**Hand-over after the visit: flanged globe valve, DN32 PN16**

The customer supplies boiler houses and pump rooms and wants a hand-operated flanged globe valve for shutting and throttling water, oil, air and low-pressure steam. About 5,000 a year.

**Must fit**
- 180 mm face to face (EN 558 series 1).
- Flanges to EN 1092-2: 140 mm across, 18 thick, 76 x 2 raised face, four 19 mm holes on a 100 mm circle, straddling the upright. Pipe bore 32.
- Lines run side by side at 160 mm centres. Leave at least 30 mm of finger room between neighbouring wheels.
- At most 260 mm above the pipe axis, fully open. The joints get lagged, so once fitted nothing may reach past the flange faces.
- At most 9 kg, as one fitter lifts it overhead.

**Must do**
- 16 bar up to 120 °C, and steam up to 8 bar (175 °C). Shell test 24 bar, seat test 18 bar with no visible leak.
- Kv of at least 15 fully open.
- Shut against 16 bar with at most 250 N in total at the rim, and go from shut to open in five turns or fewer.
- Survive 400 N of turning force at the rim, because crews lean on it.
- Hold any throttle setting unattended.
- Crews nip up stem seals by feel, with the valve in the line. They also want to reach the inside without unbolting the pipes.
- Valves wait in open yards, so bores and joint faces must arrive clean and unmarked. The fitter must see which way the flow goes.

**Cost and maker**

Factory cost should be about 45 euros. The maker is an iron foundry with its own machine shop. It pours grey and ductile iron but no steel, and it doesn't weld.

## Design

**What the wheel has to push against**

The seat keeps the full 32 mm bore. A 25 mm seat would need less thrust, but it has only 61% of the area, which would take an estimated Kv of 18 down to about 11.

The flat seat is 1.5 mm wide and 35 mm across outside. At 16 bar the disc is pushed up with 1.6 × π/4 × 35² = 1.5 kN. I add 2.5 kN for sealing, which is 16 MPa on the seat's 158 mm². The stem therefore carries 4 kN.

The abuse case is 400 N on a 60 mm radius, or 24 N m. Packing takes about 5 N m. With the thread greased to a friction angle of 5°, the rest gives 19 N m / (8 mm × tan 9.5°) = 14 kN. The stem and bonnet joint are sized for that. The yoke's stress under it has still to be worked out before release.

**Upright stem, thread outside the fluid**

A slanted stem would ease the flow. But the wheel sits 190 mm from the pipe's axis, so at 45° its centre would lie 134 mm along the pipe, well past the flange face at 90 mm. The stem stands upright, and the fluid takes an S-shaped path: down under the seat, up through it, and out over the chamber floor.

A thread inside the body would make a shorter valve, but scale and condensate would reach it and nobody could grease it. I put the thread in a yoke above the packing. The wheel's top is then 217.5 mm above the axis when shut and 232 mm when open, which the 260 mm limit allows.

**Thread and wheel**

Standard pitches for an 18 mm trapezoidal thread are 2 and 4 mm. The stroke is 14.5 mm, so 2 mm needs 7.3 turns. A two-start thread that climbs 8 mm a turn has a lead angle of 9°, above the dry friction angle of about 8.8°, and the stem could run back. Tr18 x 4 needs 3.6 turns at a lead angle of 4.5°.

The thread takes 4 kN × 8 mm × tan 13.3° = 7.6 N m. Packing and foot add an estimated 5.2 N m. On a 120 mm wheel that is 213 N. A 100 mm wheel would need 256 N, and a 140 mm wheel would leave only 20 mm between neighbours.

**Disc and seat**

Rubber seats don't suit 175 °C steam, and welded hard facing is out. A stainless ring is pressed into the iron body with 0.06 mm of interference. It is 13% chromium steel, which expands almost like iron. Bronze would gain about 0.04 mm of interference in steam and strain the pocket.

The disc is the same steel, hardened, and ground flat. A flat seat still seals if the press fit pulls the ring slightly oval. The stem's crowned foot pushes in a loose socket, so the disc rocks level and stops turning once it touches. Two 3 mm spring pins, running through a groove in the stem, lift it. They carry nothing while shutting.

**Holding the bonnet down**

Bonnet and yoke are one ductile-iron casting on four M10 studs. The studs stand on a 60 mm square, and the flanges are lobed round them. Round flanges would need 110 mm across and add about 0.6 kg, over half the margin under 9 kg.

At 15 N m a nut the studs give 4 × 15 / (0.2 × 0.010) = 30 kN. Allow a quarter for bedding, 14 kN for thrust and 4.2 kN for pressure, and 4.3 kN stays on the 638 mm² graphite gasket. That is 6.7 MPa, where about 4 is wanted. A 2 mm gap between the flange faces sends the whole stud load to the gasket.

That load puts an estimated 108 MPa locally into the lobed flanges. In grey iron, a crew refitting the bonnet could crack them at 15 × 250 / 108 = 35 N m a nut, less than an M10 nut usually gets, and thicker flanges would add weight. So body and bonnet are poured in 500 MPa ductile iron, which lifts the limit to 15 × 500 / 108 = 69 N m.

**A stem seal that gets nipped up by feel**

Five graphite rings, 18 x 25 mm, sit under a two-bolt gland. At 3 N m a nut they see 3 kN on 236 mm², or 12.7 MPa. The gland has 12 mm of travel left after that.

The gland bends at its bore. Ignoring the sleeve, 1.5 kN × 26 mm / 420 mm³ = 93 MPa. If someone uses the bonnet nuts' 15 N m, the same sum gives over 460 MPa. Grey iron of 250 MPa would crack, while ductile iron yields and bends. So the gland is ductile iron too.

With a ductile gland, grey-iron lugs on the bonnet would be the limit. They might crack at about 18 N m on a gland nut, and steam could then drive the packing out at the crew. In the bonnet's ductile iron they bend first and don't break below about 18 × 500 / 250 = 36 N m. Only the wheel stays in grey iron, for its cost.

**Making 5,000 a year**

- **Body:** sand cast on its side, parted through pipe and stem, with one core held at both ports and the neck. Flanges are turned and drilled, the top milled and bored.
- **Bonnet:** cast without a core, because the yoke's window and the bolt slots draw from the sand. Nut seat, stuffing box and stem guide are cut in line.
- **Gland and handwheel:** sand cast, then turned and drilled. The wheel's square is broached.
- **Stem, stem nut, disc, seat ring:** turned from bar or tube. The nut is free-cutting brass, which runs well on the steel stem.
- **Port caps:** moulded polyethylene. At 10,000 a year a simple two-plate mould is justified.

Packing and gasket are bought to size. Pins, lock screw, studs, bolts, nuts and washers are standard parts.

**Order of assembly**

1. Press in the seat ring, lap it by hand with its disc, drive in the studs and lay the gasket.
2. Screw the stem nut into the yoke and lock it with a cone-point screw.
3. Pass the gland through the yoke's window, then screw the stem up from below.
4. Open each split packing ring round the smooth stem and push it home. Swing in the gland bolts.
5. Pin the disc to the stem, then fit the gland's washers and nuts.
6. Lower the bonnet and tighten it crosswise with the disc off its seat. Fit the wheel, test, and cap the ports.

**Check against the brief**

| Target | Verdict |
|---|---|
| 180 mm length, flanges | Met; the backs are drafted, and the flanges are 18 mm thick at the bolt holes |
| 30 mm between wheels | Met: 40 mm |
| 260 mm height, open | Met: 232 mm |
| Nothing past the flange faces | Met: the wheel reaches 60 mm from the stem, the faces are at 90 |
| 9 kg | Met: 8.0 kg |
| Service rating, 24 bar shell test | To be tested; about 2.4 × 23 / 5 = 11 MPa in the shell from pressure |
| 18 bar seat test | To be tested |
| Kv 15 | To be tested; estimate 18 |
| 250 N at the rim | To be tested; estimate 213 N, or 242 N with the gland nuts at their 4 N m limit |
| Five turns | Met: 3.6 |
| 400 N abuse | To be tested; 14 kN puts 178 MPa on the stem's 10 mm groove, which yields at about 500; the yoke's stress has still to be worked out |
| Holds its setting | To be tested; 4.5° against 8.8° dry; greased, only 0.5° is left, plus packing drag |
| Seal adjustable, inside reachable in line | Access met: four nuts free the bonnet. Nipping up by feel stays open: the gland has 12 mm of travel, but starts to bend at about 3 × 320 / 93 = 10 N m a nut |
| Clean bores and faces, flow direction | Caps cover both and a raised arrow is cast on; the caps' hold in transit is to be tested |
| 45 euros | Not costed; a one-piece bonnet and yoke and standard fasteners serve it, but ductile iron for body and bonnet adds to it |

**Weak spots: the first is open, the rest I accept**

- A gland nut forced past about 36 N m could still break a lug and let steam out at the crew. That is nine times the nut's 4 N m limit, and the lug bends first, but M10 nuts often get that much. Gland and lugs must be made thicker before release, to stand a spanner used by feel.
- The zinc-plated gland bolts will rust if the packing leaks, but they swing out for renewal.
- The seat ring is left soft, so it wears before the disc.
- The stem's crowned foot will flatten slightly on the harder disc. The thread takes that up.
- The wheel rests on a shoulder only 0.8 mm wide.

design.py (build123d, millimetres) builds the pieces and their assembly, and ends with product, the parts list, where each made piece names the folder of its shop programs. Its other words: bodies: what moves as one, the first standing still; joins: how the copies of a body hold; joints: a tree, each at 0 in the pose drawn; loose: taken away before the rest moves; flexible: thin and springy; stops: copies that meet at the end of a range; order: each copy with the way it comes from, and how far; show: about six seconds of the product at work; stands: false if it is held, hung or bolted down; mounted: what a wall, door or bench holds; in_place: wound, tied or threaded where it sits; yearly: how many are made in a year; spec: the ratings, loads, sizes and flows of such a product; turn: leaves its place by turning; lead: screwed in along its way.

FILE: design.py
"""Flanged globe stop valve, DN32 PN16, shut and capped as it is shipped."""
from math import radians, sqrt, tan

from build123d import *


# Pipe flanges to EN 1092-2 PN16 DN32, length to EN 558 series 1
LENGTH, BORE, PORT_DEPTH, HUB_RISE = 180, 32, 16, 7
FLANGE_D, FLANGE_T, FLANGE_RIM, FACE_D, FACE_H, BOLT_CIRCLE, BOLT_HOLE = 140, 18, 14.5, 76, 2, 100, 19
EDGE, DRAFT, POCKET_DRAFT, STOCK = 1, 1.2, 2, 2

# Body, from the pipe axis. A duct's row: x, z of its upper outline; x, z of its lower outline; width
INLET = [(-75, 32, -75, -31, 63), (-64, 26, -64, -26, 53), (-54, 21, -54, -24.5, 49), (-45, 17, -44, -27.5, 50),
         (-38, 15, -30, -33, 53), (-34, 14.5, -14, -35, 56), (-31, 15.5, 6, -28, 58), (-29.5, 18, 21, -12, 58),
         (-29, 22, 28, 8, 58), (-29, 29, 29, 26, 58), (-29, 40, 29, 40, 58), (-29, 52, 29, 52, 58)]
OUTLET = [(75, 33, 75, -31, 63), (64, 28, 65, -26, 54), (55, 27, 54, -20.5, 50), (45, 29, 42, -14.5, 49),
          (35, 34, 29, -6, 50), (24, 40, 15, 3, 49), (10, 45, 2, 10, 44)]
INLET_WAY = [(-74, 16, -74, -16, 32), (-64, 15.5, -64, -16.5, 34), (-54, 13, -54, -18, 36), (-44, 9.5, -43, -21.5, 38),
             (-34, 4.5, -29, -27, 40), (-27, 0, -14, -29, 41), (-22, -3, 3, -22.5, 41), (-19.5, -3.5, 14, -12, 41),
             (-18, -2.5, 18, -2.5, 39)]
OUTLET_WAY = [(74, 16, 74, -16, 32), (64, 17.5, 64, -16, 34), (54, 20.5, 53, -13.5, 36), (44, 23, 42, -8, 37),
              (34, 28, 34, -0.5, 38), (24, 34, 26, 7, 38), (12, 39, 12, 9.5, 38)]  # its floor runs out into the chamber's, without a lip
RIB_T, RIB_Z, RIB_FROM, RIB_TO = 7, -18, 5, 58
ARROW_Z, ARROW_FROM, ARROW_TO, ARROW_W, ARROW_HEAD, ARROW_H = 15, -14, 21, 3, 9, 1.5
LOBES_Z, LOBES_T, STUD_D, STUD_PITCH, LOBE_R, LOBE_BLEND, LOBE_EDGE = 42, 15.5, 10, 60, 12.5, 7, 3.5
PLATE = 72  # the lobed flanges from front to back, between their lobes
TOP_Z, MOUTH_D, NECK_COVE = 60.5, 68, 8  # the raised ring on the top flange, and the cove under that flange
CHAMBER_D, CHAMBER_Z, CHAMBER_TOP, NECK_BORE, ROOF_Z = 46, 9, 31, 42, INLET_WAY[-1][1]
RECESS_D, RECESS_Z, GASKET_BORE, GASKET_D, GASKET_T, GASKET_SQUEEZE = 62, 56.3, 54.5, 61.5, 1.5, 0.3
RING_D, RING_Z, RING_H, RING_TIGHT, SEAT_W = 38, 2, 8.5, 0.06, 1.5

# Bonnet, from the underside of its spigot. An arch: its foot, waist, shoulder and top, as x, z
BONNET_Z, SLIP = RECESS_Z + GASKET_T - GASKET_SQUEEZE, 0.2
SPIGOT_D, STEP_D, STEP_Z, PLATE_Z, PLATE_T, WASHER_Z, SPOT_D, M10_HOLE = RECESS_D - SLIP, 67, 5, 6.5, 14.5, 18.5, 22, 11
BOX_D, BOX_TOP, LUG_T, LUG_ROOT, LUG_TIP = 46, 39, 11, 54, 26
WINDOW_W, WINDOW_R, BOSS_D, BOSS_Z, YOKE_TOP = 42, 7, 41, 83, 107
RIB_ARCH = [(29.5, 14), (42.5, 57), (41.5, 76), (17, 105.5)]
BAND_ARCH = [(22.5, 14), (33.5, 57), (33, 76), (12, 99)]
RIB_ARCH_T, BAND_ARCH_T, LUG_REACH = 11, 24, 40
GUIDE_D, BACK_SEAT, BOX_FLOOR = 18.5, 1.5, 9
PACKING_D, PACKING_FREE, PACKING_H, PACKINGS = 25, 5, 4, 5  # each ring as bought, and as the gland presses it

# Stem nut, from its lower end
NUT_L, NUT_THREAD, NUT_PITCH, NUT_HEAD_D, NUT_HEAD_H, NUT_RELIEF, NUT_SUNK = 23, 27, 1.5, 29, 10, 3, 0.5
PEG_D, PEG_R, PEG_DEPTH = 2.5, 12, 2.5
VEE_Z, VEE_DEPTH, VEE_FLOOR = 17.5, 2, 1  # a 90 degree groove all round the head, so that the lock screw finds it at any angle
LOCK_D, LOCK_PITCH, LOCK_L, LOCK_TIP, LOCK_BIAS = 5, 0.8, 8, 0.5, 0.5  # its cone bears on the lower flank and wedges the nut down
LOCK_TURN = 30  # from the back of the boss, clear of the yoke's highest stress
NUT_Z = YOKE_TOP - NUT_SUNK - NUT_L
LOCK_Z = NUT_Z + VEE_Z - LOCK_BIAS
LOCK_R = (NUT_HEAD_D - SLIP) / 2 - VEE_DEPTH + LOCK_BIAS - (VEE_FLOOR - LOCK_TIP) / 2

# Gland, from the end of its sleeve
GLAND_D, GLAND_T, SLEEVE_L, SLEEVE_TURNED, EAR_R = 36, 12, 23, 22, 11.5
GLAND_PITCH, EAR_HOLE, SWING = 66, 14, 16  # the wide holes let the bolts swing into their slots by this angle
GLAND_Z = BONNET_Z + BOX_FLOOR + PACKINGS * PACKING_H

# Disc, from its flat face
DISC_D, DISC_T, DISC_BOSS_D, DISC_H = 37, 6, 26, 21
SOCKET_D, SOCKET_Z, SOCKET_CORNER = 16, 7, 0.8
PIN_D, PIN_L, PIN_WALL, PIN_Z, PIN_PITCH = 3, 20, 0.6, 14, 13.6  # two pins pass right through, one each side of the stem's groove
DISC_Z = RING_Z + RING_H

# Stem, from its foot; thread Tr18x4 to ISO 2904
STROKE, STEM_D, PITCH, CREST_GAP, FLANK, BACKLASH = 14.5, 18, 4, 0.25, 15, 0.1
STEM_Z, ROOT_D = DISC_Z + SOCKET_Z, STEM_D - PITCH - 2 * CREST_GAP
FOOT_D, CROWN_R, GROOVE_D, GROOVE_W, LIFT_PLAY, COLLAR_D, COLLAR_T, RELIEF_W = 15.7, 30, 10, 4, 0.5, 22, 4, 6
GROOVE_Z = PIN_Z - SOCKET_Z - PIN_D / 2 - LIFT_PLAY
COLLAR_Z = BONNET_Z - STROKE - STEM_Z - (COLLAR_D - GUIDE_D) / 2 + BACK_SEAT
THREAD_Z, THREAD_TOP, NECK_D, NECK_FLATS, NECK_L = 102, 167.5, 13, 11.5, 5
WHEEL_SEAT = THREAD_TOP + NECK_L
SQUARE, SQUARE_PLAY, SQUARE_L = 10, 0.1, 13  # parallel, to suit a broached hub
TIP_D, TIP_PITCH, TIP_L, TIP_RELIEF = 8, 1.25, 14, 2
STEM_L = WHEEL_SEAT + SQUARE_L + TIP_L

# Handwheel, from the underside of its hub
WHEEL_D, RIM_Z, RIM_H, RIM_EDGE, HUB_D, WHEEL_TURN = 120, 12.5, 15, 4, 26, -83
SCALLOPS, SCALLOP_R, SCALLOP_DEPTH, SPOKES, SPOKE_W, SPOKE_RISE = 9, 12, 3, 3, 18, 16.5
SPOKE_FROM, SPOKE_TO, RIM_BORE, HOLLOW_R, HOLLOW_W, HOLLOW_H, HUB_H, SPOKE_T, PILOT_D = 9, 44, 82, 49, 7, 9.5, 14, 8, 10.2

# Port cap, from the face that lies on the flange
CAP_D, CAP_T, CAP_RIM = 80, 1.2, 3
PLUG_L, BEAD_Z, BEAD_W, BEAD_TIGHT = 12, -6, 3, 0.3

# Bought fasteners: washers (bore, outside, thickness), nuts and heads (thread, across flats, height)
M10_WASHER, M8_WASHER, M10_NUT, M8_NUT, M10_HEAD = (10.5, 20, 2), (8.4, 16, 1.6), (10, 16, 8.4), (8, 13, 6.8), (0, 16, 6.4)
M8_COLLAR, GLAND_BOLT_L = (8, 12, 2.4), 50
STUD_L, STUD_END, STUD_THREAD, STUD_Z = 32, 12, 22, 57  # the tap end jams on its run-out at STUD_Z

UP, DOWN = (Align.CENTER, Align.CENTER, Align.MIN), (Align.CENTER, Align.CENTER, Align.MAX)
STUDS = GridLocations(STUD_PITCH, STUD_PITCH, 2, 2).locations
GLAND_BOLTS = GridLocations(0, GLAND_PITCH, 1, 2).locations
LOCK = Pos(0, 0, LOCK_Z) * Rot(0, 0, -LOCK_TURN) * Rot(-90, 0, 0)
PINS = [Pos(0, side * PIN_PITCH / 2, PIN_Z) * Rot(0, 90, 0) for side in (-1, 1)]
PORTS = [Rot(0, -90, 0), Rot(0, 90, 0)]


def slope(degrees):
    return tan(radians(degrees))


def turned(*points):
    """A solid of revolution about Z through (radius, z) points."""
    with BuildPart() as part:
        with BuildSketch(Plane.XZ):
            Polygon(*points, align=None)
        revolve(axis=Axis.Z)
    return part.part


def duct(rows):
    """A smooth solid through elliptical sections."""
    with BuildPart() as part:
        for xa, za, xb, zb, width in rows:
            a, b = Vector(xa, 0, za), Vector(xb, 0, zb)
            with BuildSketch(Plane((a + b) / 2, x_dir=b - a, z_dir=(b - a).cross(Vector(0, 1, 0)))):
                Circle(0.5)
                scale(by=((b - a).length, width, 1))
        loft()
    return part.part


def wedge(thick, both=False):
    """The draft of a plate on z = 0, from the parting at y = 0 forward, or both ways."""
    with BuildPart() as part:
        with BuildSketch(Plane.XZ):
            Rectangle(LENGTH, thick, align=UP[1:])
        extrude(amount=LENGTH / 2, taper=DRAFT, both=both)
    return part.part


def lobed_plate(thick):
    """The four-lobed flange of the bonnet joint, on z = 0. Its sides run straight from lobe to lobe, drafted from the parting."""
    touch = Vector(STUD_PITCH / 2, STUD_PITCH / 2) + Vector(LOBE_R, 0).rotate(Axis.Z, DRAFT)
    side = [(touch.X, -touch.Y), (touch.X + touch.Y * slope(DRAFT), 0), (touch.X, touch.Y)]
    with BuildPart() as plate:
        with BuildSketch() as outline:
            Rectangle(STUD_PITCH, PLATE)
            Polygon(*side, *[(-x, -y) for x, y in side], align=None)
            with Locations(STUDS):
                Circle(LOBE_R)
            fillet(outline.vertices().filter_by(lambda v: abs(v.X) < STUD_PITCH / 2 - LOBE_R / 2), LOBE_BLEND)
        extrude(amount=thick)
        add(wedge(thick), mode=Mode.INTERSECT)
        fillet(plate.edges().filter_by(lambda e: abs((e % 0.5).Z) < 0.5 and e.center().Y < -0.1), LOBE_EDGE)
        mirror(about=Plane.XZ)
    return plate.part


def round_pad(d, z, thick):
    """A round pad about Z as it is cast, its faces drafted from the parting."""
    with BuildPart() as pad:
        with Locations((0, 0, z)):
            add(wedge(thick, both=True))
            Cylinder(d / 2, thick, align=UP, mode=Mode.INTERSECT)
    return pad.part


def thread_turns(inner, outer, depths, start, turns):
    """Turns of a right-hand trapezoidal groove that passes +X at z = start; depths: of its two ends under the pitch line."""
    a, b = (PITCH / 4 + BACKLASH / 2 - depth * slope(FLANK) for depth in depths)
    with BuildPart() as turn:
        with BuildSketch(Plane.XZ):
            Polygon((inner, -a), (outer, -b), (outer, b), (inner, a), align=None)
        sweep(path=Edge.make_helix(PITCH, PITCH, inner), is_frenet=True)
    return [Pos(0, 0, start + k * PITCH) * turn.part for k in range(turns)]


def pipe_flange(stock):
    """One pipe flange along Z, its back drafted from the parting; with stock, as it is cast."""
    face, rim, heel = LENGTH / 2, FLANGE_D / 2, LENGTH / 2 - FACE_H - FLANGE_RIM
    back = face - FLANGE_T - BOLT_CIRCLE / sqrt(8) * slope(DRAFT)
    with BuildPart() as flange:
        with Locations((0, 0, back)):
            add(wedge(face + (stock or EDGE) - back, both=True))
        if stock:
            Cylinder(rim + stock, LENGTH, align=UP, mode=Mode.INTERSECT)
        else:
            add(turned((0, heel - 3), (rim - 3, heel - 3), (rim, heel), (rim, face - FACE_H - EDGE), (rim - EDGE, face - FACE_H),
                       (FACE_D / 2 + FACE_H, face - FACE_H), (FACE_D / 2, face), (0, face)), mode=Mode.INTERSECT)
        add(turned((0, back - HUB_RISE), (FACE_D / 2, back + EDGE), (0, back + EDGE)))
    return flange.part


def body_outside(stock=0):
    with BuildPart() as body:
        add(duct(INLET))
        add(duct(OUTLET))
        fillet(body.edges(Select.NEW), 6)
        skin = Pos(0, -ARROW_H, 0) * body.part
        with Locations(PORTS):
            add(pipe_flange(stock))
        fillet(body.edges(Select.NEW), 4)
        with BuildPart():  # flow arrow
            with BuildSketch(Plane.XZ.shift_origin((0, 0, ARROW_Z))):
                barb = ARROW_TO - ARROW_HEAD
                Polygon((barb, -ARROW_HEAD / 2), (ARROW_TO, 0), (barb, ARROW_HEAD / 2), align=None)
                with Locations((ARROW_FROM, 0)):
                    Rectangle(barb - ARROW_FROM, ARROW_W, align=(Align.MIN, Align.CENTER))
            extrude(amount=PLATE / 2)
            add(skin, mode=Mode.INTERSECT)
        with BuildPart() as rib:
            with Locations(((RIB_FROM + RIB_TO) / 2, 0, RIB_Z)):
                Box(RIB_TO - RIB_FROM, RIB_T, -RIB_Z, align=UP)
            fillet(rib.edges().filter_by(Axis.X).group_by(Axis.Z)[0], RIB_T / 2 - 0.2)
        fillet(body.edges(Select.NEW), 2.5)
        with Locations((0, 0, LOBES_Z)):
            add(lobed_plate(LOBES_T))
        with BuildSketch(Plane.XZ):  # cove under the top flange, and root of the raised ring
            with BuildLine():
                root = PLATE / 2 - 0.5
                cove = RadiusArc((INLET[-1][-1] / 2 - 0.5, LOBES_Z - NECK_COVE), (root, LOBES_Z + 1), NECK_COVE + 2)
                Polyline(cove @ 1, (root, STUD_Z), (MOUTH_D / 2 - 0.5, TOP_Z - 0.5), (0, TOP_Z - 0.5), (0, LOBES_Z - NECK_COVE), cove @ 0)
            make_face()
        revolve(axis=Axis.Z)
        add(round_pad(MOUTH_D, LOBES_Z + LOBES_T / 2, TOP_Z + STOCK + 0.5 - LOBES_Z - LOBES_T / 2))
    return body.part


def chamber(top):
    """The room over the seat. It narrows above the open disc, to thicken the neck under the top flange."""
    wide, narrow = CHAMBER_D / 2, NECK_BORE / 2
    with BuildPart() as room:
        add(turned((0, CHAMBER_Z), (wide, CHAMBER_Z), (wide, CHAMBER_TOP), (narrow, CHAMBER_TOP + 3 * (wide - narrow)), (narrow, top), (0, top)))
        fillet(room.edges().filter_by(GeomType.CIRCLE).sort_by(Axis.Z)[0], 2.5)
    return room.part


def make_body():
    with BuildPart() as body:
        add(body_outside())
        for way in duct(INLET_WAY), duct(OUTLET_WAY), chamber(TOP_Z + STOCK):
            add(way, mode=Mode.SUBTRACT)
        for port in PORTS:
            with Locations(port * Pos(0, 0, LENGTH / 2)):
                CounterSinkHole(BORE / 2, BORE / 2 + EDGE / 2, PORT_DEPTH, 90)
                with PolarLocations(BOLT_CIRCLE / 2, 4, 45):
                    Hole(BOLT_HOLE / 2, FLANGE_T + 1)
        with Locations((0, 0, TOP_Z)):
            Cylinder(MOUTH_D, 2 * STOCK, align=UP, mode=Mode.SUBTRACT)
            Hole(RECESS_D / 2, TOP_Z - RECESS_Z)  # takes the gasket and the bonnet's spigot
            CounterBoreHole(BORE / 2, RING_D / 2, TOP_Z - RING_Z, TOP_Z - ROOF_Z)  # throat and seat pocket
            with Locations(STUDS):
                Hole(STUD_D / 2, TOP_Z - LOBES_Z)
    return body.part


def arch(outline, thick, edge):
    """One web of the yoke, through both arms."""
    foot, waist, shoulder, top = outline
    with BuildPart() as web:
        with BuildSketch(Plane.XZ) as side:
            with BuildLine():
                arm = ThreePointArc(foot, waist, shoulder)
                TangentArc(shoulder, top, tangent=arm % 1)
                mirror(about=Plane.YZ)
                Line(top, (-top[0], top[1]))
                Line(foot, (-foot[0], foot[1]))
            make_face()
            fillet(side.vertices().group_by(Axis.Y)[-1], 10)
        extrude(amount=thick / 2, both=True)
        fillet(web.edges().filter_by(Plane.XZ).filter_by(lambda e: e.center().Z > foot[1] + 1), edge)
    return web.part


def lugs():
    """The two slotted lugs that the gland bolts hook under, on z = 0."""
    with BuildPart() as lug:
        with BuildSketch() as outline:
            Polygon((-LUG_ROOT / 2, 0), (-LUG_TIP / 2, -LUG_REACH), (LUG_TIP / 2, -LUG_REACH), (LUG_ROOT / 2, 0), align=None)
            with Locations((0, -GLAND_PITCH / 2 + M10_HOLE / 2)):
                Trapezoid(M10_HOLE + 0.6, LUG_REACH / 2, 90 - DRAFT, align=DOWN[1:], mode=Mode.SUBTRACT)
            fillet(outline.vertices().group_by(Axis.Y)[1], M10_HOLE / 2 - 0.5)
            fillet(outline.vertices().group_by(Axis.Y)[0], 2.5)
        extrude(amount=LUG_T)
        add(wedge(LUG_T), mode=Mode.INTERSECT)
        fillet(lug.edges().filter_by(lambda e: abs((e % 0.5).Z) < 0.5 and e.center().Y < -0.1 and e.center().Z > LUG_T / 2), 1.5)
        mirror(about=Plane.XZ)
    return lug.part


def bonnet_outside():
    with BuildPart() as bonnet:
        add(turned((0, BOSS_Z - 2 * WINDOW_R), (BOSS_D / 2, BOSS_Z - 2 * WINDOW_R), (BOSS_D / 2, YOKE_TOP), (0, YOKE_TOP + 1)), rotation=(0, 0, 90))
        fillet(bonnet.edges().filter_by(GeomType.CIRCLE).sort_by(Axis.Z)[-1], 4)
        add(arch(BAND_ARCH, BAND_ARCH_T, 3))
        fillet(bonnet.edges(Select.NEW).filter_by(lambda e: e.center().Z > BOSS_Z - WINDOW_R), 6)
        add(arch(RIB_ARCH, RIB_ARCH_T, 4.5))
        fillet(bonnet.edges(Select.NEW).filter_by(lambda e: e.center().Z > PLATE_Z + PLATE_T), 2)
        with BuildSketch(Plane.XZ):  # window
            with Locations((0, BOSS_Z)):
                RectangleRounded(WINDOW_W, BOSS_Z - BOX_TOP + 2, WINDOW_R, align=DOWN[1:])
        extrude(amount=BOSS_D, taper=-DRAFT, both=True, mode=Mode.SUBTRACT)
        fillet(bonnet.edges(Select.NEW), 2)
        with Locations((0, 0, BOX_TOP - LUG_T)):
            add(lugs())
        fillet(bonnet.edges(Select.NEW).filter_by(lambda e: BOX_TOP - LUG_T + 2 < e.center().Z < BOX_TOP - 3), 2.5)
        with Locations((0, 0, PLATE_Z)):
            add(lobed_plate(PLATE_T))
        add(turned((0, STEP_Z + 0.5), (STEP_D / 2, STEP_Z + 0.5), (STEP_D / 2 + 2, PLATE_Z + 1), (STEP_D / 2 + 2, PLATE_Z + 4), (0, PLATE_Z + 4)))  # root of the step
        box, floor, roof = BOX_D / 2, PLATE_Z + PLATE_T - 1, BOX_TOP - LUG_T
        with BuildSketch(Plane.XY.offset(floor)):  # foot of the yoke
            RectangleRounded(PLATE + 2, BAND_ARCH_T + 10, BAND_ARCH_T / 2 + 3)
        extrude(amount=6, taper=45)
        with BuildSketch(Plane.XZ):  # the box's wall, flared into plate and lugs
            with BuildLine():
                flare = ThreePointArc((box + 2, floor), (box, (floor + roof + 1) / 2), (box + 2, roof + 1))
                Polyline(flare @ 1, (0, roof + 1), (0, floor), flare @ 0)
            make_face()
        revolve(axis=Axis.Z)
    return bonnet.part


def make_bonnet():
    with BuildPart() as bonnet:
        add(bonnet_outside())
        add(turned((0, 0), (SPIGOT_D / 2 - EDGE / 2, 0), (SPIGOT_D / 2, EDGE / 2), (SPIGOT_D / 2, STEP_Z), (STEP_D / 2, STEP_Z), (STEP_D / 2, PLATE_Z + 3), (0, PLATE_Z + 3)))
        with Locations((0, 0, YOKE_TOP)):
            Hole(NUT_HEAD_D / 2, NUT_SUNK + NUT_HEAD_H)  # seat of the stem nut
            Hole(NUT_THREAD / 2, YOKE_TOP - BOSS_Z + 1)
        with Locations((0, 0, BOX_TOP)):
            Hole(PACKING_D / 2, BOX_TOP - BOX_FLOOR)  # stuffing box
        with Locations(Plane.YX):
            CounterSinkHole(GUIDE_D / 2, GUIDE_D / 2 + BACK_SEAT, BOX_TOP, 90)  # stem guide and back seat
        with Locations([stud * Pos(0, 0, WASHER_Z + 5) for stud in STUDS]):
            CounterBoreHole(M10_HOLE / 2, SPOT_D / 2, 5, WASHER_Z)
        with Locations(LOCK * Pos(0, 0, BOSS_D / 2)):
            Hole(LOCK_D / 2, LOCK_L)
    return bonnet.part


def gland_outside():
    with BuildPart() as gland:
        with BuildSketch(Plane.XY.offset(SLEEVE_L + GLAND_T + STOCK)) as outline:
            tip = GLAND_PITCH / 2 * GLAND_D / (GLAND_D - 2 * EAR_R)
            side = GLAND_D / 2 / sqrt(1 - (GLAND_D / 2 / tip) ** 2)
            Polygon((side, 0), (0, tip), (-side, 0), (0, -tip), align=None)
            fillet(outline.vertices().group_by(Axis.Y)[1], GLAND_D / 2)
            fillet(outline.vertices().filter_by(lambda v: abs(v.X) < 1), EAR_R)
        extrude(amount=-GLAND_T - STOCK, taper=POCKET_DRAFT)
        fillet(gland.edges().group_by(Axis.Z)[0], 2)
        sleeve = PACKING_D / 2 + STOCK
        add(turned((0, -STOCK), (sleeve - 0.5, -STOCK), (sleeve, SLEEVE_L - 1.5), (sleeve + 0.8, SLEEVE_L), (0, SLEEVE_L)))
    return gland.part


def make_gland():
    sleeve = (PACKING_D - SLIP) / 2
    with BuildPart() as gland:
        add(gland_outside())
        add(turned((0, 0), (sleeve - EDGE / 2, 0), (sleeve, EDGE / 2), (sleeve, SLEEVE_TURNED), (GLAND_PITCH, SLEEVE_TURNED),
                   (GLAND_PITCH, SLEEVE_L + GLAND_T), (0, SLEEVE_L + GLAND_T)), mode=Mode.INTERSECT)
        Hole(GUIDE_D / 2)
        with Locations(GLAND_BOLTS):
            Hole(EAR_HOLE / 2)
    return gland.part


def spoke():
    """One dished spoke along X."""
    run = Vector(SPOKE_TO - SPOKE_FROM, 0, SPOKE_RISE)
    with BuildPart() as bar:
        with BuildSketch(Plane.YZ.offset(SPOKE_FROM)):
            RectangleRounded(SPOKE_W, SPOKE_T, SPOKE_T / 2 - 0.2, align=UP[1:])
        extrude(amount=run.length, dir=run)
    return bar.part

def wheel_outside():
    with BuildPart() as wheel:
        with BuildSketch(Plane.XY.offset(RIM_Z)) as outline:
            Circle(WHEEL_D / 2)
            with PolarLocations(WHEEL_D / 2 + SCALLOP_R - SCALLOP_DEPTH, SCALLOPS):
                Circle(SCALLOP_R, mode=Mode.SUBTRACT)
            fillet(outline.vertices(), 8)
        extrude(amount=RIM_H)
        draft(wheel.faces().filter_by(GeomType.CYLINDER), Plane.XY.offset(RIM_Z + RIM_H), -DRAFT)
        with Locations((0, 0, RIM_Z)):
            Cone(RIM_BORE / 2 + RIM_H * slope(POCKET_DRAFT), RIM_BORE / 2, RIM_H, align=UP, mode=Mode.SUBTRACT)
        fillet(wheel.edges().group_by(Axis.Z)[-1], RIM_EDGE)
        fillet(wheel.edges().group_by(Axis.Z)[0], 1.5)
        add(turned((0, -STOCK), (HUB_D / 2 - 0.5, -STOCK), (HUB_D / 2 + 2.5, HUB_H + STOCK), (0, HUB_H + STOCK)))
        with PolarLocations(0, SPOKES):
            add(spoke())
        fillet(wheel.edges(Select.NEW), 2.5)
        with BuildSketch(Plane.XZ) as hollow:
            with Locations((HOLLOW_R, RIM_Z)):
                Trapezoid(HOLLOW_W, HOLLOW_H, 90 - 2 * POCKET_DRAFT, align=UP[1:])
            fillet(hollow.vertices().group_by(Axis.Y)[-1], 2.5)
        revolve(axis=Axis.Z, mode=Mode.SUBTRACT)
    return wheel.part


def make_handwheel():
    with BuildPart() as wheel:
        add(wheel_outside())
        Cylinder(HUB_D, STOCK, align=DOWN, mode=Mode.SUBTRACT)
        with Locations((0, 0, HUB_H + STOCK)):
            CounterBoreHole(PILOT_D / 2, SPOT_D / 2, STOCK)
        with BuildSketch():
            Rectangle(SQUARE, SQUARE)
        extrude(amount=HUB_H, mode=Mode.SUBTRACT)
    return wheel.part


def stem_outline():
    """Radius and z along the stem, from the rim of its crowned foot up: groove, back-seat collar, sealing length, thread, neck, nut thread."""
    foot, collar, shank, root, neck, tip = (d / 2 for d in (FOOT_D, COLLAR_D, STEM_D, ROOT_D, NECK_D, TIP_D))
    relief, shoulder, run = THREAD_Z - RELIEF_W, WHEEL_SEAT + SQUARE_L, shank - root
    rise = CROWN_R - sqrt(CROWN_R ** 2 - (foot - EDGE) ** 2)
    return [(foot - EDGE, rise), (foot, rise + EDGE), (foot, GROOVE_Z), (GROOVE_D / 2, GROOVE_Z), (GROOVE_D / 2, GROOVE_Z + GROOVE_W), (foot, GROOVE_Z + GROOVE_W),
            (foot, COLLAR_Z - COLLAR_T), (collar, COLLAR_Z - COLLAR_T), (collar, COLLAR_Z), (shank, COLLAR_Z + collar - shank),
            (shank, relief - run), (root, relief), (root, THREAD_Z), (shank, THREAD_Z + run), (shank, THREAD_TOP - shank + neck), (neck, THREAD_TOP),
            (neck, shoulder), (tip - EDGE, shoulder), (tip - EDGE, shoulder + TIP_RELIEF), (tip, shoulder + TIP_RELIEF + EDGE), (tip, STEM_L - EDGE), (tip - EDGE, STEM_L)]


def make_stem():
    with BuildPart() as stem:
        with BuildSketch(Plane.XZ):
            with BuildLine():
                Polyline(*stem_outline(), (0, STEM_L), (0, 0))
                TangentArc((0, 0), stem_outline()[0], tangent=(1, 0))
            make_face()
        revolve(axis=Axis.Z)
        depth = PITCH / 4 + CREST_GAP
        for turn in thread_turns(ROOT_D / 2, ROOT_D / 2 + 2 * depth, (depth, -depth), THREAD_Z - PITCH / 2, round((THREAD_TOP - THREAD_Z) / PITCH) + 2):
            add(turn, mode=Mode.SUBTRACT)
        for flats, z in (NECK_FLATS, THREAD_TOP), (SQUARE - SQUARE_PLAY, WHEEL_SEAT):
            with BuildSketch(Plane.XY.offset(z)):
                Circle(STEM_D)
                Rectangle(flats, flats, mode=Mode.SUBTRACT)
            extrude(amount=STEM_L - z, mode=Mode.SUBTRACT)
    return stem.part


def stem_nut_outline():
    """Radius and z along the outside of the stem nut, from its lower end up."""
    thread, head, under = NUT_THREAD / 2, (NUT_HEAD_D - SLIP) / 2, NUT_L - NUT_HEAD_H
    floor, mouth = VEE_FLOOR / 2, VEE_FLOOR / 2 + VEE_DEPTH
    return [(thread - EDGE, 0), (thread, EDGE), (thread, under - NUT_RELIEF), (thread - 1.2, under - NUT_RELIEF), (thread - 1.2, under), (head, under),
            (head, VEE_Z - mouth), (head - VEE_DEPTH, VEE_Z - floor), (head - VEE_DEPTH, VEE_Z + floor), (head, VEE_Z + mouth), (head, NUT_L - EDGE / 2), (head - EDGE / 2, NUT_L)]


def make_stem_nut():
    bore, depth = (STEM_D - PITCH) / 2, PITCH / 4 + CREST_GAP
    start = (STEM_Z + THREAD_Z - BONNET_Z - NUT_Z - PITCH * WHEEL_TURN / 360) % PITCH - 2 * PITCH
    with BuildPart() as nut:
        add(turned((bore + EDGE, 0), *stem_nut_outline(), (bore + EDGE, NUT_L), (bore, NUT_L - EDGE), (bore, EDGE)))
        for turn in thread_turns(ROOT_D / 2, ROOT_D / 2 + 2 * depth, (-depth, depth), start, round(NUT_L / PITCH) + 3):
            add(turn, mode=Mode.SUBTRACT)
        with Locations((0, 0, NUT_L)), GridLocations(2 * PEG_R, 0, 2, 1):
            Hole(PEG_D / 2, PEG_DEPTH)
    return nut.part


def disc_outline():
    """Radius and z along the outside of the disc, from its underside up."""
    rim, boss = DISC_D / 2, DISC_BOSS_D / 2
    return [(rim - EDGE / 2, 0), (rim, EDGE / 2), (rim, DISC_T), (boss, DISC_T + 3), (boss, DISC_H - EDGE), (boss - EDGE, DISC_H)]


def make_disc():
    with BuildPart() as disc:
        add(turned((0, 0), *disc_outline(), (0, DISC_H)))
        with Locations((0, 0, DISC_H)):
            Hole(SOCKET_D / 2, DISC_H - SOCKET_Z)
        fillet(disc.edges(Select.LAST).filter_by(GeomType.CIRCLE).sort_by(Axis.Z)[0], SOCKET_CORNER)
        with Locations(PINS):
            Hole(PIN_D / 2)
    return disc.part


def seat_ring_outline():
    """Radius and z along the outside of the seat ring: lead-in, press fit, and the slope up to the flat seat."""
    rim = (RING_D + RING_TIGHT) / 2
    return [(rim - 0.4, 0), (rim, EDGE), (rim, RING_H - EDGE), (BORE / 2 + SEAT_W, RING_H)]


def make_seat_ring():
    return turned((BORE / 2, 0), *seat_ring_outline(), (BORE / 2, RING_H))


def make_port_cap():
    plug, bead, rim = BORE / 2, (BORE + BEAD_TIGHT) / 2, CAP_D / 2
    lead, floor = plug - 0.3, CAP_T - PLUG_L
    with BuildPart() as cap:
        with BuildSketch(Plane.XZ) as section:
            Polygon((0, -PLUG_L), (lead, -PLUG_L), (lead + 0.1, BEAD_Z - BEAD_W / 2), (bead, BEAD_Z), (plug - 0.05, BEAD_Z + BEAD_W / 2), (plug, 0), (rim, 0),
                    (rim - 0.1, CAP_RIM), (rim - CAP_T, CAP_RIM), (rim - CAP_T - 0.1, CAP_T), (plug - CAP_T, CAP_T), (lead - CAP_T, floor), (0, floor), align=None)
            for corner, radius in ((lead, -PLUG_L), 1.8), ((lead - CAP_T, floor), 0.6), ((plug, 0), 0.5), ((plug - CAP_T, CAP_T), 1.5), ((rim - CAP_T, CAP_T), 0.6):
                fillet(section.vertices().sort_by_distance(corner)[0], radius)
        revolve(axis=Axis.Z)
    return cap.part


def ring(bore, outside, thick):
    return turned((bore / 2, 0), (outside / 2, 0), (outside / 2, thick), (bore / 2, thick))


def rod(d, length, point=0.6):
    with BuildPart() as part:
        Cylinder(d / 2, length, align=DOWN)
        chamfer(part.edges().sort_by(Axis.Z)[0], point)
    return part.part


def hexagon(thread, flats, high):
    with BuildPart() as part:
        with BuildSketch():
            RegularPolygon(flats / 2, 6, major_radius=False)
        extrude(amount=high)
        add(turned((thread / 2, 0), (flats / 2, 0), (0.6 * flats, EDGE), (0.6 * flats, high - EDGE), (flats / 2, high), (thread / 2, high)), mode=Mode.INTERSECT)
    return part.part


if __name__ == "__main__":
    def level(z):
        return Pos(0, 0, FLANGE_D / 2 + z)

    turn = Rot(0, 0, WHEEL_TURN)
    plate_top, gland_top, hub_top = BONNET_Z + WASHER_Z, GLAND_Z + SLEEVE_L + GLAND_T, STEM_Z + WHEEL_SEAT + HUB_H
    lug_face = BONNET_Z + BOX_TOP - LUG_T + (GLAND_PITCH - M10_HOLE) / 2 * slope(DRAFT)
    cap, packing, washer, nut = make_port_cap(), ring(STEM_D, PACKING_D, PACKING_H), ring(*M10_WASHER), hexagon(*M10_NUT)
    stud, bolt, pin = rod(STUD_D, STUD_L + STUD_END), rod(STUD_D, GLAND_BOLT_L) + hexagon(*M10_HEAD), ring(PIN_D - 2 * PIN_WALL, PIN_D, PIN_L)
    lock_nut = hexagon(*M8_NUT) + Pos(0, 0, M8_NUT[2]) * ring(*M8_COLLAR)
    assembly = Compound(children=[
        level(0) * make_body(),  # Body-1
        level(RING_Z) * make_seat_ring(),  # Seat ring-1
        level(RECESS_Z) * ring(GASKET_BORE, GASKET_D, GASKET_T),  # Gasket-1
        level(BONNET_Z) * make_bonnet(),  # Bonnet-1
        level(BONNET_Z + NUT_Z) * make_stem_nut(),  # Stem nut-1
        level(BONNET_Z) * LOCK * Pos(0, 0, LOCK_R + LOCK_L) * rod(LOCK_D, LOCK_L, (LOCK_D - LOCK_TIP) / 2),  # Lock screw-1
        *[level(BONNET_Z + BOX_FLOOR + k * PACKING_H) * packing for k in range(PACKINGS)],  # Packing ring
        level(GLAND_Z) * make_gland(),  # Gland-1
        level(STEM_Z) * turn * make_stem(),  # Stem-1
        level(DISC_Z) * make_disc(),  # Disc-1
        *[level(DISC_Z) * at * Pos(0, 0, -PIN_L / 2) * pin for at in PINS],  # Disc pin
        level(STEM_Z + WHEEL_SEAT) * turn * make_handwheel(),  # Handwheel-1
        level(hub_top) * ring(*M8_WASHER),  # Wheel washer-1
        level(hub_top + M8_WASHER[2]) * lock_nut,  # Wheel nut-1
        *[level(STUD_Z + STUD_L) * at * stud for at in STUDS],  # Stud
        *[level(plate_top) * at * washer for at in STUDS],  # Washer
        *[level(plate_top + M10_WASHER[2]) * at * nut for at in STUDS],  # Nut
        *[level(lug_face) * at * Rot(180, 0, 0) * bolt for at in GLAND_BOLTS],  # Gland bolt
        *[level(gland_top) * at * washer for at in GLAND_BOLTS],  # Washer
        *[level(gland_top + M10_WASHER[2]) * at * nut for at in GLAND_BOLTS],  # Nut
        *[level(0) * port * Pos(0, 0, LENGTH / 2) * cap for port in PORTS],  # Port cap
    ])

BLUE, AXIS_Z, OPEN = "#2f66c2 paint", FLANGE_D / 2, 360 * STROKE / PITCH
THRUST = 4000  # 16 bar under the disc, and the load that seats it
FULL_TORQUE, FULL_THRUST = 24, 14000  # a hand's full 400 N on the rim, and what it gives through a greased thread
ABOVE, BELOW = [0, 0, 1], [0, 0, -1]
product = {
    "name": "Flanged globe valve DN32 PN16",
    "yearly": 5000,
    "pieces": {  # body, bonnet and gland are ductile iron EN-GJS-500-7, the handwheel is grey iron EN-GJL-250
        "Body": {"folder": "body", "material": "ductile iron", "finish": BLUE,
                 "threads": [{"male": False, "d": STUD_D, "pitch": 1.5, "from": [at.position.X, at.position.Y, STUD_Z], "to": [at.position.X, at.position.Y, LOBES_Z]} for at in STUDS]},
        "Bonnet": {"folder": "bonnet", "material": "ductile iron", "finish": BLUE,
                   "threads": [{"male": False, "d": NUT_THREAD, "pitch": NUT_PITCH, "from": [0, 0, YOKE_TOP - NUT_SUNK - NUT_HEAD_H], "to": [0, 0, BOSS_Z]}]},
        "Gland": {"folder": "gland", "material": "ductile iron", "finish": BLUE},  # EN-GJS-500-7, which bends and doesn't snap if its nuts are overtightened
        "Handwheel": {"folder": "handwheel", "material": "cast iron", "finish": BLUE},
        "Stem": {"folder": "stem", "material": "stainless steel 420", "finish": "stainless steel",  # bar bought quenched and tempered, X20Cr13 QT700
                 "threads": [{"male": True, "d": TIP_D, "pitch": TIP_PITCH, "from": [0, 0, STEM_L], "to": [0, 0, STEM_L - TIP_L + TIP_RELIEF]}]},
        "Stem nut": {"folder": "stem_nut", "material": "brass C360", "finish": "brass",
                     "threads": [{"male": True, "d": NUT_THREAD, "pitch": NUT_PITCH, "from": [0, 0, 0], "to": [0, 0, NUT_L - NUT_HEAD_H - NUT_RELIEF]}]},
        "Disc": {"folder": "disc", "material": "stainless steel 420", "finish": "stainless steel"},
        "Seat ring": {"folder": "seat_ring", "material": "stainless steel 420", "finish": "stainless steel"},
        "Port cap": {"folder": "port_cap", "material": "LDPE", "finish": "#c8481c plastic", "flexible": True},
        "Gasket": {"bought": f"graphite laminate ring gasket {GASKET_BORE} x {GASKET_D} x {GASKET_T}", "material": "expanded graphite",
                   "finish": "dark grey plastic", "grams": 1.5},  # soft: drawn as bought, GASKET_SQUEEZE into the spigot
        "Packing ring": {"bought": f"split ring of braided graphite packing cord {STEM_D} x {PACKING_D}, {PACKING_FREE} high", "material": "braided graphite cord",
                         "finish": "dark grey plastic", "grams": 1.5},  # drawn as pressed, tight on stem and box, its scarf cut shut
        "Disc pin": {"bought": f"spring pin ISO 8752 {PIN_D} x {PIN_L}, stainless", "material": "stainless spring steel 301", "finish": "stainless steel", "grams": 0.7},
        "Lock screw": {"bought": f"cone-point set screw ISO 4027 M{LOCK_D}x{LOCK_L}, A2", "material": "stainless steel 304", "finish": "stainless steel", "grams": 0.8,
                       "threads": [{"male": True, "d": LOCK_D, "pitch": LOCK_PITCH, "from": [0, 0, 0], "to": [0, 0, (LOCK_D - LOCK_TIP) / 2 - LOCK_L]}]},
        "Stud": {"bought": f"tap-end stud GB/T 898 M10x{STUD_L}, 8.8", "material": "bolt steel 23MnB4", "finish": "zinc steel", "grams": 23,
                 "threads": [{"male": True, "d": STUD_D, "pitch": 1.5, "from": [0, 0, a], "to": [0, 0, b]} for a, b in ((0, -STUD_THREAD), (-STUD_L - STUD_END, -STUD_L))]},
        "Gland bolt": {"bought": f"ISO4017 M10x{GLAND_BOLT_L}", "finish": "zinc steel"},
        "Washer": {"bought": "ISO7089 M10", "finish": "zinc steel"},
        "Nut": {"bought": "ISO4032 M10", "finish": "zinc steel"},
        "Wheel washer": {"bought": "ISO7089 M8", "material": "stainless steel 304", "finish": "stainless steel"},
        "Wheel nut": {"bought": "ISO7040 M8", "material": "stainless steel 304", "finish": "stainless steel"},  # A2 like its washer, as both lie on the stainless stem
    },
    "bodies": {"frame": ["Body-1"], "stem": ["Stem-1", "Handwheel-1", "Wheel washer-1", "Wheel nut-1"], "disc": ["Disc-1", "Disc pin-1", "Disc pin-2"],
               "inlet cap": ["Port cap-1"], "outlet cap": ["Port cap-2"]},
    "joins": [["Seat ring-1", "Body-1", "press"],
              ["Disc pin-1", "Disc-1", "press"], ["Disc pin-2", "Disc-1", "press"]],
    "joints": [
        {"name": "wheel", "type": "screw", "on": "frame", "moves": "stem", "at": [0, 0, AXIS_Z + BONNET_Z + NUT_Z], "axis": ABOVE, "pitch": PITCH, "range": [0, OPEN]},
        {"name": "swivel", "type": "hinge", "on": "stem", "moves": "disc", "at": [0, 0, AXIS_Z + STEM_Z], "axis": ABOVE},  # it also floats, and lifts LIFT_PLAY late
        {"name": "inlet cap", "type": "slide", "on": "frame", "moves": "inlet cap", "at": [-LENGTH / 2, 0, AXIS_Z], "axis": [-1, 0, 0], "range": [0, 40], "loose": True},
        {"name": "outlet cap", "type": "slide", "on": "frame", "moves": "outlet cap", "at": [LENGTH / 2, 0, AXIS_Z], "axis": [1, 0, 0], "range": [0, 40], "loose": True},
    ],
    "stops": [{"joint": "wheel", "at": 0, "between": ["Disc-1", "Seat ring-1"]}, {"joint": "wheel", "at": OPEN, "between": ["Stem-1", "Bonnet-1"]}],
    "order": [
        {"put": ["Body-1"]},
        {"put": ["Seat ring-1"], "from": ABOVE, "travel": 70},  # its ground face is then lapped with the disc's
        {"put": [f"Stud-{k}" for k in range(1, 5)], "from": ABOVE, "travel": 20},
        {"put": ["Gasket-1"], "from": ABOVE, "travel": 40},
        {"group": "top works", "steps": [
            {"put": ["Bonnet-1"]},
            {"put": ["Stem nut-1"], "from": ABOVE, "travel": 30},  # hard down on its shoulder, with a pin spanner
            {"put": ["Lock screw-1"], "from": [slope(LOCK_TURN), 1, 0], "travel": 10},
            {"put": ["Gland-1"], "path": [[0, 0, 12], [0, -100, 0]]},
            {"put": ["Stem-1"], "from": BELOW, "travel": 170, "lead": PITCH, "at": [0, 0, AXIS_Z]},
            # with the gland slid up, each ring is opened round the plain shank and pushed home, its cut 90 degrees on from the last
            *[{"put": [f"Packing ring-{k + 1}"], "in_place": "opened"} for k in range(PACKINGS)],
            *[{"put": [f"Gland bolt-{k}"], "turn": {"at": [0, side * (LUG_REACH - 2), AXIS_Z + GLAND_Z + SLEEVE_L + GLAND_T / 2], "axis": [side, 0, 0], "angle": SWING},
               "from": [0, side * slope(SWING), -1], "travel": 70} for k, side in ((1, -1), (2, 1))],
            {"put": ["Disc-1"], "from": BELOW, "travel": 20},
            {"put": ["Disc pin-1", "Disc pin-2"], "from": [1, 0, 0], "travel": 25},
            {"put": ["Washer-5", "Washer-6"], "from": ABOVE, "travel": 16},
            {"put": ["Nut-5", "Nut-6"], "from": ABOVE, "travel": 14}]},  # evenly to 3 N m, 4 at most
        {"put": ["@top works"], "from": ABOVE, "travel": 90},
        {"put": [f"Washer-{k}" for k in range(1, 5)], "from": ABOVE, "travel": 16},
        {"put": [f"Nut-{k}" for k in range(1, 5)], "from": ABOVE, "travel": 14},  # crosswise to 15 N m, with the disc off its seat
        {"put": ["Handwheel-1"], "from": ABOVE, "travel": 30},
        {"put": ["Wheel washer-1"], "from": ABOVE, "travel": 20},
        {"put": ["Wheel nut-1"], "from": ABOVE, "travel": 20},  # to 6 N m, on anti-seize paste
        {"put": ["Port cap-1"], "from": [-1, 0, 0], "travel": 20},
        {"put": ["Port cap-2"], "from": [1, 0, 0], "travel": 20},
    ],
    "show": [{"move": {"inlet cap": 40, "outlet cap": 40}, "seconds": 1}, {"move": {"wheel": OPEN}, "seconds": 2.5}, {"move": {"wheel": 0}, "seconds": 2.5}],
    "stands": False, "mounted": ["Body-1"],
    "spec": {
        "size": [LENGTH + 2 * CAP_RIM, FLANGE_D, 288], "grams": 8000, "mates": [["Body-1", f"PCD {BOLT_CIRCLE}"]],
        "work": [{"drive": "wheel", "by": "hand", "out": "wheel", "travel": OPEN, "newtons": THRUST}],
        "loads": [{"in": "Body-1", "bar": 16}, {"joint": "wheel", "newton_metres": FULL_TORQUE}, {"on": "Disc-1", "newtons": FULL_THRUST, "way": ABOVE}],
        "flows": [{"of": "water", "bar": 16, "in": [-74, 0, AXIS_Z], "out": [74, 0, AXIS_Z], "open": {"wheel": OPEN}, "shut": {"wheel": 0}, "bore": 26}],  # by area: round the disc the way is a ring
    },
}
